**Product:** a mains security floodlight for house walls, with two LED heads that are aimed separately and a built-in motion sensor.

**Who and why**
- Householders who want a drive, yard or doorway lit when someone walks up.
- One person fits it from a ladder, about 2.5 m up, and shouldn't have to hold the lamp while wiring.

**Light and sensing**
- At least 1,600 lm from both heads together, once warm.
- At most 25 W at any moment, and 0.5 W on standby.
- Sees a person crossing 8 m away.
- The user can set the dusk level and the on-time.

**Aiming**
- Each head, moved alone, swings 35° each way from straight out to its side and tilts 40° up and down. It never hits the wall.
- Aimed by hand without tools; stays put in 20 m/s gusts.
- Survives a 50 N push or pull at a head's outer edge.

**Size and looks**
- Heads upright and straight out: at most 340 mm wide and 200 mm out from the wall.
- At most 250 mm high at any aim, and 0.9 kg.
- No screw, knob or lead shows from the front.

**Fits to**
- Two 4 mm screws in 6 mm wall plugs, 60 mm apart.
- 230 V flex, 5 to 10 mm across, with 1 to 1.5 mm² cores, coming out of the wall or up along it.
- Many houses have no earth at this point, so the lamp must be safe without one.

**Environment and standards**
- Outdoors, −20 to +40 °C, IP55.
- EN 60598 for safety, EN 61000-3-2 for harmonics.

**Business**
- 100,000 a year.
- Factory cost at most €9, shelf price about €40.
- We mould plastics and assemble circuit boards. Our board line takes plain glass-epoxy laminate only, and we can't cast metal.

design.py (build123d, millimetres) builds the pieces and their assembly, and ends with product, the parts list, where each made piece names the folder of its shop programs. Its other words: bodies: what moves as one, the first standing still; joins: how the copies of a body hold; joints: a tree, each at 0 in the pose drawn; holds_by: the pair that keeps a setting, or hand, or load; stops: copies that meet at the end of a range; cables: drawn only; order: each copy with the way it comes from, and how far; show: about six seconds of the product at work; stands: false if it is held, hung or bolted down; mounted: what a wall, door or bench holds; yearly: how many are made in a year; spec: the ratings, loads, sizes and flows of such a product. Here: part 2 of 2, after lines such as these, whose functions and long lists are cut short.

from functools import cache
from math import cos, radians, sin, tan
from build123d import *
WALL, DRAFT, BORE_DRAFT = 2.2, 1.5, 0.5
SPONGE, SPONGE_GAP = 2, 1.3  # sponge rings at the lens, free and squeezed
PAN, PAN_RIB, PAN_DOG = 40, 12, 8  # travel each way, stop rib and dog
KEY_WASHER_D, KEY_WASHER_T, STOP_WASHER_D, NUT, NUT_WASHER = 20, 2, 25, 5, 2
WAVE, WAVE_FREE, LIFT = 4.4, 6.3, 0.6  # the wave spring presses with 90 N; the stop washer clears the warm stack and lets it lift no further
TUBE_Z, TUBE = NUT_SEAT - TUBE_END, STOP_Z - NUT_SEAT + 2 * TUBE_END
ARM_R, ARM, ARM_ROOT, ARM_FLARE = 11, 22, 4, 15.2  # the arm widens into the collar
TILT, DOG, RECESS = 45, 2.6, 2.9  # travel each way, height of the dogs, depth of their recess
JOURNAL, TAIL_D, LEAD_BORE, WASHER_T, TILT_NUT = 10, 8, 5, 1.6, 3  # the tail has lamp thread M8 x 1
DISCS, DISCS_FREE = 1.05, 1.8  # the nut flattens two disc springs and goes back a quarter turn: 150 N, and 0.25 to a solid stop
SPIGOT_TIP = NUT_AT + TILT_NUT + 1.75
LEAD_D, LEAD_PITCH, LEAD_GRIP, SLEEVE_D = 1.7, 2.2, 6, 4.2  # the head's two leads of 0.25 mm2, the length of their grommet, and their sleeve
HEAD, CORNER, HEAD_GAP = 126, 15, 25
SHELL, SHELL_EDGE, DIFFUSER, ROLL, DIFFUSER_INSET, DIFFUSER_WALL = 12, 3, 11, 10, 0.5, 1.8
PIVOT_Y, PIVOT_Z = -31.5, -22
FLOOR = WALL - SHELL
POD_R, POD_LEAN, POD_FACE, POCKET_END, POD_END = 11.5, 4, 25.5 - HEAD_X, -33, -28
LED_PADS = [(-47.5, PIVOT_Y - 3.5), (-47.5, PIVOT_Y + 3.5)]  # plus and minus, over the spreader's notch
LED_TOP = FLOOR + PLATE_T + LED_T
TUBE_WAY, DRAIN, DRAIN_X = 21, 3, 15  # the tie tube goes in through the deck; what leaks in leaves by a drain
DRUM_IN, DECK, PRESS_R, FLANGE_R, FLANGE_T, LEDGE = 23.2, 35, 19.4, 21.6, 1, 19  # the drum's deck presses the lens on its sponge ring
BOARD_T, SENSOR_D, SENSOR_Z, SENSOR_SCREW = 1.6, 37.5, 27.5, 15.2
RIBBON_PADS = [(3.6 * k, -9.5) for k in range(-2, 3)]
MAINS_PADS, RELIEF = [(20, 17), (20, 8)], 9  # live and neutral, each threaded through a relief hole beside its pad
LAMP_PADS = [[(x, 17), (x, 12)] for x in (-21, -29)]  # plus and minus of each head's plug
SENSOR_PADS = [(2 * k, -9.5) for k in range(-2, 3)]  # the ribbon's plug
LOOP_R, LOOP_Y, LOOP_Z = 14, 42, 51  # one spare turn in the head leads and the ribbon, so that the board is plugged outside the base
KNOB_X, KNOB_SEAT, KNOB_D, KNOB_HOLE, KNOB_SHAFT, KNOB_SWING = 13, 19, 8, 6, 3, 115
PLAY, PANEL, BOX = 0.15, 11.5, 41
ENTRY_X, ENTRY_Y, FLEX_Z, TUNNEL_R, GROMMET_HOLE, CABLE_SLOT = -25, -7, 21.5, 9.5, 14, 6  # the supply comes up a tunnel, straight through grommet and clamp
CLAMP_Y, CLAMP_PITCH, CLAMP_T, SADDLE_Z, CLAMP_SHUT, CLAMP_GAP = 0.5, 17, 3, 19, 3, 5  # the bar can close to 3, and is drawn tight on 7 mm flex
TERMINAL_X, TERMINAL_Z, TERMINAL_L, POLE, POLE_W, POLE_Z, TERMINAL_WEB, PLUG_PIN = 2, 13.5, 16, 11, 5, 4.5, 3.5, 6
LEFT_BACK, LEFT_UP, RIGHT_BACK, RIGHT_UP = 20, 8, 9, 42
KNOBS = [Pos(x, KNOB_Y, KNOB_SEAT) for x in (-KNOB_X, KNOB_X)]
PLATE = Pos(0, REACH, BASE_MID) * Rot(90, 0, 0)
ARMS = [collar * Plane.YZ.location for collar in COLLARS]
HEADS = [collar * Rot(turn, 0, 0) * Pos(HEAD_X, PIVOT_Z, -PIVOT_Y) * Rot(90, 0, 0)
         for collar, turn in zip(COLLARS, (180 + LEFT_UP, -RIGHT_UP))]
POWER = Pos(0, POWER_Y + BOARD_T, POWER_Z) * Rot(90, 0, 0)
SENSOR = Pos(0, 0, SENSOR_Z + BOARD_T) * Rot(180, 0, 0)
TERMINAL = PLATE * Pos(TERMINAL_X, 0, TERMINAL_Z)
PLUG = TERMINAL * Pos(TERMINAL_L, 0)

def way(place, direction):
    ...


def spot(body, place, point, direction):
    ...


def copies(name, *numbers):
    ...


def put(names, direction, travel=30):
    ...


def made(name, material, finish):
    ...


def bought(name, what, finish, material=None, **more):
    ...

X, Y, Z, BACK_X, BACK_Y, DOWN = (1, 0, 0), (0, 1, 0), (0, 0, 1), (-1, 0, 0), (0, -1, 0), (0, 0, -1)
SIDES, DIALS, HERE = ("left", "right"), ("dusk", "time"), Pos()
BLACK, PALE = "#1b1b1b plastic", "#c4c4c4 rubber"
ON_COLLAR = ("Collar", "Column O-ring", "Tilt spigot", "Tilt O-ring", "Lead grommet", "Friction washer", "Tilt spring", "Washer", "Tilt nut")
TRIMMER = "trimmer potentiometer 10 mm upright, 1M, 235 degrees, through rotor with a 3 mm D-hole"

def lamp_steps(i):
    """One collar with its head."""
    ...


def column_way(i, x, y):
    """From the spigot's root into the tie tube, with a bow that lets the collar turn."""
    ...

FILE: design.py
def service_loop(x, drift):
    """A turn of spare wire in front of the power board; it drifts sideways by so much each quarter."""
    return [spot("base", Pos(x + k * drift, LOOP_Y, LOOP_Z) * Rot(90 * k, 0, 0), (0, 0, -LOOP_R), Y) for k in range(5)]

def head_lead(i, pole):
    """From its hole in the LED board through grommet, spigot and tie tube to its plug on the power board."""
    head, off, lane = f"{SIDES[i]} head", LEAD_PITCH * (pole - 0.5), 1.3 * (2 * i - 1)
    return {"d": LEAD_D, "finish": ("red plastic", "black plastic")[pole], "through": [
        spot(head, HEADS[i], (*LED_PADS[pole], LED_TOP), DOWN), spot(head, HEADS[i], (POCKET_END - 8, PIVOT_Y + off, FLOOR - 2.5), X),
        spot(head, HEADS[i], (POCKET_END - 2.5, PIVOT_Y + off, PIVOT_Z + 5), DOWN), spot(f"{SIDES[i]} collar", ARMS[i], (off, 0, SPIGOT_TIP), DOWN),
        *column_way(i, lane, off), spot("base", HERE, (lane, off * (2 * i - 1), TUBE_Z), DOWN),
        *service_loop(-LEAD_PITCH * (2 * i + pole + 1), -LEAD_PITCH), spot("base", POWER, (*LAMP_PADS[i][pole], BOARD_T), DOWN)]}


def mains_cores(pole):
    """The supply's core to the terminal block, and the wire from the plug through its relief hole in the power board, with a loop to plug it by."""
    y, look, (pad_x, pad_y) = POLE * (1 - 2 * pole), {"d": 2.1, "finish": ("brown plastic", "blue plastic")[pole]}, MAINS_PADS[pole]
    loop = [spot("base", PLATE, (x, high, BOX + 2 + 4 * pole), to) for x, high, to in ((20, -12, BACK_X), (-15, 0, Y), (15, pad_y, X))]
    return [{**look, "through": [spot("base", PLATE, (ENTRY_X + 3 * pole - 1.5, CLAMP_Y + 6, FLEX_Z), Y), spot("base", PLATE, (ENTRY_X + 8, 15 - 4 * pole, FLEX_Z), X),
                                 spot("base", TERMINAL, (3 - TERMINAL_L / 2, y, POLE_Z), X)]},
            {**look, "through": [spot("base", PLUG, (TERMINAL_L / 2 - 3, y, POLE_Z), X), spot("base", PLUG, (TERMINAL_L / 2 + 7, y, POLE_Z + 9), Z), *loop,
                                 spot("base", POWER, (pad_x + RELIEF, pad_y, 0), Z), spot("base", POWER, (pad_x + RELIEF / 2, pad_y, BOARD_T + 3), BACK_X),
                                 spot("base", POWER, (pad_x, pad_y, BOARD_T), DOWN)]}]


# From stop to stop; two heads that are both swung past 20 degrees forward and tipped can meet each other
pan_ranges = [(LEFT_BACK - PAN, LEFT_BACK + PAN), (-RIGHT_BACK - PAN, PAN - RIGHT_BACK)]
tilt_ranges = [(-TILT - LEFT_UP, TILT - LEFT_UP), (RIGHT_UP - TILT, RIGHT_UP + TILT)]

product = {
    "name": "Twin-head LED security floodlight with motion sensor",
    "yearly": 100000,
    "pieces": {
        **made("Base", "PC V0", BLACK), **made("Wall plate", "PC V0", BLACK), **made("Bezel", "PC", BLACK),
        **made("Short spacer", "PC", BLACK), **made("Long spacer", "PC", BLACK), **made("Collar", "PC", BLACK), **made("Cap", "PC", BLACK),
        **made("Head shell", "PC V0", BLACK), **made("Diffuser", "PC V0", "#ecebf5 plastic"), **made("Lens", "HDPE", "#d2d2d0 plastic"),
        **made("Knob", "PA6 V0", BLACK), **made("Cable clamp", "PA6 V0", "white plastic"), **made("Gasket", "silicone", PALE),
        **made("Tie tube", "free-cutting steel 11SMnPb30", "zinc steel"), **made("Keyed washer", "steel DC01", "zinc steel"),
        **made("Tilt spigot", "brass C360", "brass"), **made("Heat spreader", "aluminium 1050-H14", "aluminium"),
        **made("LED board", "FR4", "white plastic"), **made("Sensor board", "FR4", "green plastic"), **made("Power board", "FR4", "green plastic"),
        **bought("Nut", "ISO4035 M10x1", "zinc steel"), **bought("Nut washer", "ISO7089 M10", "zinc steel"),
        **bought("Stop washer", f"large washer 10.5 x {STOP_WASHER_D} x {NUT_WASHER}", "zinc steel", "mild steel S235", grams=6),
        **bought("Pan wave spring", f"crest-to-crest wave spring, bore 20, shaft 14, {WAVE_FREE} free, 100 N at 4.2", "stainless steel", "stainless spring steel 301", grams=2),
        **bought("Tilt spring", f"disc spring stack, 2 of 16 x 8.2 x 0.4 in series (DIN 2093 C), {DISCS_FREE} free", "stainless steel", "stainless spring steel 301", grams=1),
        **bought("Friction washer", "NYLON M8", "white plastic"),
        **bought("Washer", "ISO7089 M8", "stainless steel"),
        **bought("Tilt nut", f"hexagon lamp nut M8x1, 11 across flats, {TILT_NUT} high", "brass", "brass C360", grams=1.3,
                 threads=[{"male": False, "d": TAIL_D, "pitch": 1, "from": [0, 0, 0], "to": [0, 0, TILT_NUT]}]),
        **bought("Board screw", "TAPPING 2.2x6.5", "zinc steel"), **bought("Screw", "TAPPING 2.9x9.5", "stainless steel"),
        **bought("Clamp screw", "TAPPING 2.9x16", "stainless steel"), **bought("Wall screw", "TAPPING 4.2x32", "stainless steel"),
        **bought("Column O-ring", "ORING 25x1.5", PALE, "silicone"), **bought("Tilt O-ring", "ORING 7.5x1.5", PALE, "silicone"),
        **bought("Lens seal", f"closed-cell silicone sponge seal ring 39.5 x {SPONGE}", PALE, "foam", grams=0.2),
        **bought("Bezel seal", f"closed-cell silicone sponge seal ring 47 x {SPONGE}", PALE, "foam", grams=0.2),
        **bought("PIR sensor", "digital pyroelectric sensor AS612, TO-5, 3.3 V", "stainless steel", "stainless steel 304", grams=1),
        **bought("Screw plug", "blanking plug for a 10 mm hole", "black rubber", "rubber EPDM", grams=0.4),
        **bought("Pod plug", "blanking plug for an 18 mm hole", "black rubber", "rubber EPDM", grams=0.9),
        **bought("Knob O-ring", "ORING 3.5x1.5", PALE, "silicone"),
        **bought("Trimmer", TRIMMER, "black plastic", "PBT-GF30 V0", grams=1), **bought("Trimmer rotor", TRIMMER, "white plastic", "PA6", grams=0.1),
        **bought("Terminal block", "plug-in screw terminal block, socket half, 3 poles, 1.5 mm2, 450 V", "white plastic", "PA6 V0", grams=7),
        **bought("Mains plug", "plug-in screw terminal block, pin half, 3 poles, 1.5 mm2, 450 V", "white plastic", "PA6 V0", grams=7),
        **bought("Lead grommet", "two-wire cable seal for a 5 mm bore", PALE, "silicone", grams=0.1),
        **bought("Sensor grommet", f"membrane grommet for a {TUBE_WAY} mm hole", "black rubber", "rubber EPDM", grams=2),
        **bought("Grommet", f"membrane grommet for a {GROMMET_HOLE} mm hole, cable 5 to 10 mm", "black rubber", "rubber EPDM", grams=1)},
    "bodies": {
        "base": ["Base-1"],
        **{f"{side} collar": [f"{name}-{n}" for name in ON_COLLAR] + ["Cap-1"] * (n == 1) for n, side in enumerate(SIDES, 1)},
        **{f"{side} head": [f"{name}-{n}" for name in ("Head shell", "Pod plug", "Heat spreader", "LED board", "Diffuser")] + copies("Board screw", *range(4 * n - 3, 4 * n + 1))
           for n, side in enumerate(SIDES, 1)},
        **{f"{dial} knob": [f"{name}-{n}" for name in ("Knob", "Knob O-ring", "Trimmer rotor")] for n, dial in enumerate(DIALS, 1)}},
    "joins": [["Cap-1", "Collar-1", "glue"], ["Bezel-1", "Base-1", "snap"], ["PIR sensor-1", "Sensor board-1", "solder"],
              ["Tie tube-1", "Base-1", "press"], ["Mains plug-1", "Terminal block-1", "press"],
              *[[f"{a}-{n}", f"{b}-{n}", how] for n in (1, 2) for a, b, how in
                (("Collar", "Tilt spigot", "overmould"), ("Lead grommet", "Tilt spigot", "press"), ("Pod plug", "Head shell", "press"),
                 ("Diffuser", "Head shell", "glue"), ("Knob", "Trimmer rotor", "snap"))],
              *[[nut, stud, "glue"] for n in (1, 2) for nut, stud in ((f"Nut-{n}", "Tie tube-1"), (f"Tilt nut-{n}", f"Tilt spigot-{n}"))],
              *[[f"Screw plug-{n}", "Wall plate-1", "press"] for n in (1, 2)],
              *[[f"Trimmer-{n}", "Power board-1", "solder"] for n in (1, 2)]],

    "joints": [
        *[{"name": f"{side} pan", "type": "hinge", "on": "base", "moves": f"{side} collar", "at": tuple(ARMS[i].position), "axis": Z, "range": pan_ranges[i],
           "holds_by": [f"Collar-{i + 1}", ("Long spacer-1", "Short spacer-1")[i]]} for i, side in enumerate(SIDES)],
        *[{"name": f"{side} tilt", "type": "hinge", "on": f"{side} collar", "moves": f"{side} head", "at": tuple((ARMS[i] * Pos(0, 0, ARM)).position),
           "axis": way(ARMS[i], Z), "range": tilt_ranges[i], "holds_by": [f"Head shell-{i + 1}", f"Collar-{i + 1}"]} for i, side in enumerate(SIDES)],
        *[{"name": dial, "type": "hinge", "on": "base", "moves": f"{dial} knob", "at": tuple(KNOBS[i].position), "axis": Z, "range": [-KNOB_SWING, KNOB_SWING],
           "holds_by": [f"Knob O-ring-{i + 1}", "Base-1"]} for i, dial in enumerate(DIALS)]],
    "stops": [*[{"joint": f"{side} pan", "at": end, "between": [f"Collar-{i + 1}", ("Long spacer-1", "Short spacer-1")[i]]}
                for i, side in enumerate(SIDES) for end in pan_ranges[i]],
              *[{"joint": f"{side} tilt", "at": end, "between": [f"Head shell-{i + 1}", f"Collar-{i + 1}"]} for i, side in enumerate(SIDES) for end in tilt_ranges[i]],
              *[{"joint": dial, "at": end, "between": [f"Knob-{n}", "Base-1"]} for n, dial in enumerate(DIALS, 1) for end in (-KNOB_SWING, KNOB_SWING)]],
    "cables": [
        {"d": 7, "finish": "black rubber", "through": [spot("base", PLATE, (ENTRY_X, ENTRY_Y - WALL - FLEX_Z, z), Z) for z in (-10, 0)]
         + [spot("base", PLATE, (ENTRY_X, y, FLEX_Z), Y) for y in (ENTRY_Y - WALL, CLAMP_Y + 6)]},
        *mains_cores(0), *mains_cores(1), *[head_lead(i, pole) for i in (0, 1) for pole in (0, 1)],
        *[{"d": SLEEVE_D, "finish": "white rubber", "through": column_way(i, 1.3 * i, 0)} for i in (0, 1)],  # silicone sleeves against the steel
        *[{"d": 1, "finish": "grey plastic", "through": [spot("base", SENSOR, (*a, 0), DOWN), spot("base", HERE, (a[0] / 5, 0, DECK - WALL), Z),
                                                         *service_loop(12 + a[0] / 3, -1.5), spot("base", POWER, (*b, BOARD_T), DOWN)]} for a, b in zip(RIBBON_PADS, SENSOR_PADS)]],

    "order": [
        lamp_steps(0), lamp_steps(1),
        {"group": "short spacer", "steps": [{"put": ["Short spacer-1"]}, put("Column O-ring-4", DOWN)]},
        {"group": "long spacer", "steps": [{"put": ["Long spacer-1"]}, put("Column O-ring-3", DOWN)]},
        {"group": "dome", "steps": [{"put": ["Bezel-1"]}, put("Lens seal-1, Bezel seal-1", Z), put("Lens-1", Z, 45)]},
        {"group": "sensor", "steps": [{"put": ["Sensor board-1"]}, put("PIR sensor-1", DOWN)]},
        {"group": "power", "steps": [{"put": ["Power board-1"]}, *[put(f"Trimmer-{n}, Trimmer rotor-{n}", BACK_Y) for n in (1, 2)]]},
        *[{"group": f"knob {n}", "steps": [{"put": [f"Knob-{n}"]}, put(f"Knob O-ring-{n}", Z)]} for n in (1, 2)],
        # the installer drives the wall screws, fits their plugs, clamps and connects the supply, and plugs the lamp in
        {"group": "plate", "steps": [{"put": ["Wall plate-1"]}, put("Grommet-1", DOWN), put("Gasket-1, Terminal block-1", BACK_Y), put("Screw-1", BACK_Y),
                                     put(copies("Wall screw", 1, 2), BACK_Y, 75), put(copies("Screw plug", 1, 2), BACK_Y, 35),
                                     put("Cable clamp-1", BACK_Y), put(copies("Clamp screw", 1, 2), BACK_Y, 35),
                                     {"put": ["Mains plug-1"], "path": [[PLUG_PIN + 1, 0, 0], [0, -BOX, 0]]}]},
        {"group": "tube", "steps": [{"put": ["Tie tube-1"]}, put("Nut washer-1", DOWN), put("Nut-1", DOWN)]},
        {"put": ["Base-1"]}, put("@tube", DOWN, 170), put("Sensor grommet-1", DOWN),
        *[put(f"@{group}", Z, 110) for group in ("short spacer", "right lamp", "long spacer", "left lamp")],
        *[put(name, Z) for name in ("Keyed washer-1", "Pan wave spring-1", "Stop washer-1", "Nut-2", "Cap-1")],
        put("@sensor", DOWN), put(copies("Board screw", 9, 10), DOWN), put("@dome", DOWN),
        put("@power", Y, 80), put(copies("Board screw", 11, 12), Y, 70), put("@knob 1", DOWN), put("@knob 2", DOWN),
        put("@plate", Y, 50), put("Screw-2", Z), put("Screw-3", DOWN)],
    "show": [{"move": {"right tilt": RIGHT_UP + 25, "left tilt": -LEFT_UP - 25}, "seconds": 1.8}, {"move": {"left pan": 46}, "seconds": 1.2},
             {"light": True, "seconds": 1}, {"move": {"left pan": 0, "right pan": -35}, "seconds": 1.2}, {"move": {"right pan": 0}, "seconds": 0.8}],
    "stands": False,
    "mounted": ["Wall plate-1", "Wall screw-1", "Wall screw-2"],
    "spec": {"volts": 230, "watts": 20, "ip": 55, "size": [307, None, 215], "mates": [["Wall plate-1", "holes 60"]],
             # a hand at a head's far edge, and against each stop
             "loads": [{"on": f"Head shell-{i + 1}", "newtons": 50, "way": to, "at": tuple((HEADS[i] * Pos(HEAD / 2, 0, -SHELL / 2)).position)}
                       for i, to in enumerate((DOWN, Y))] + [{"joint": f"{side} {move}", "newtons": 50} for side in SIDES for move in ("pan", "tilt")]},
}
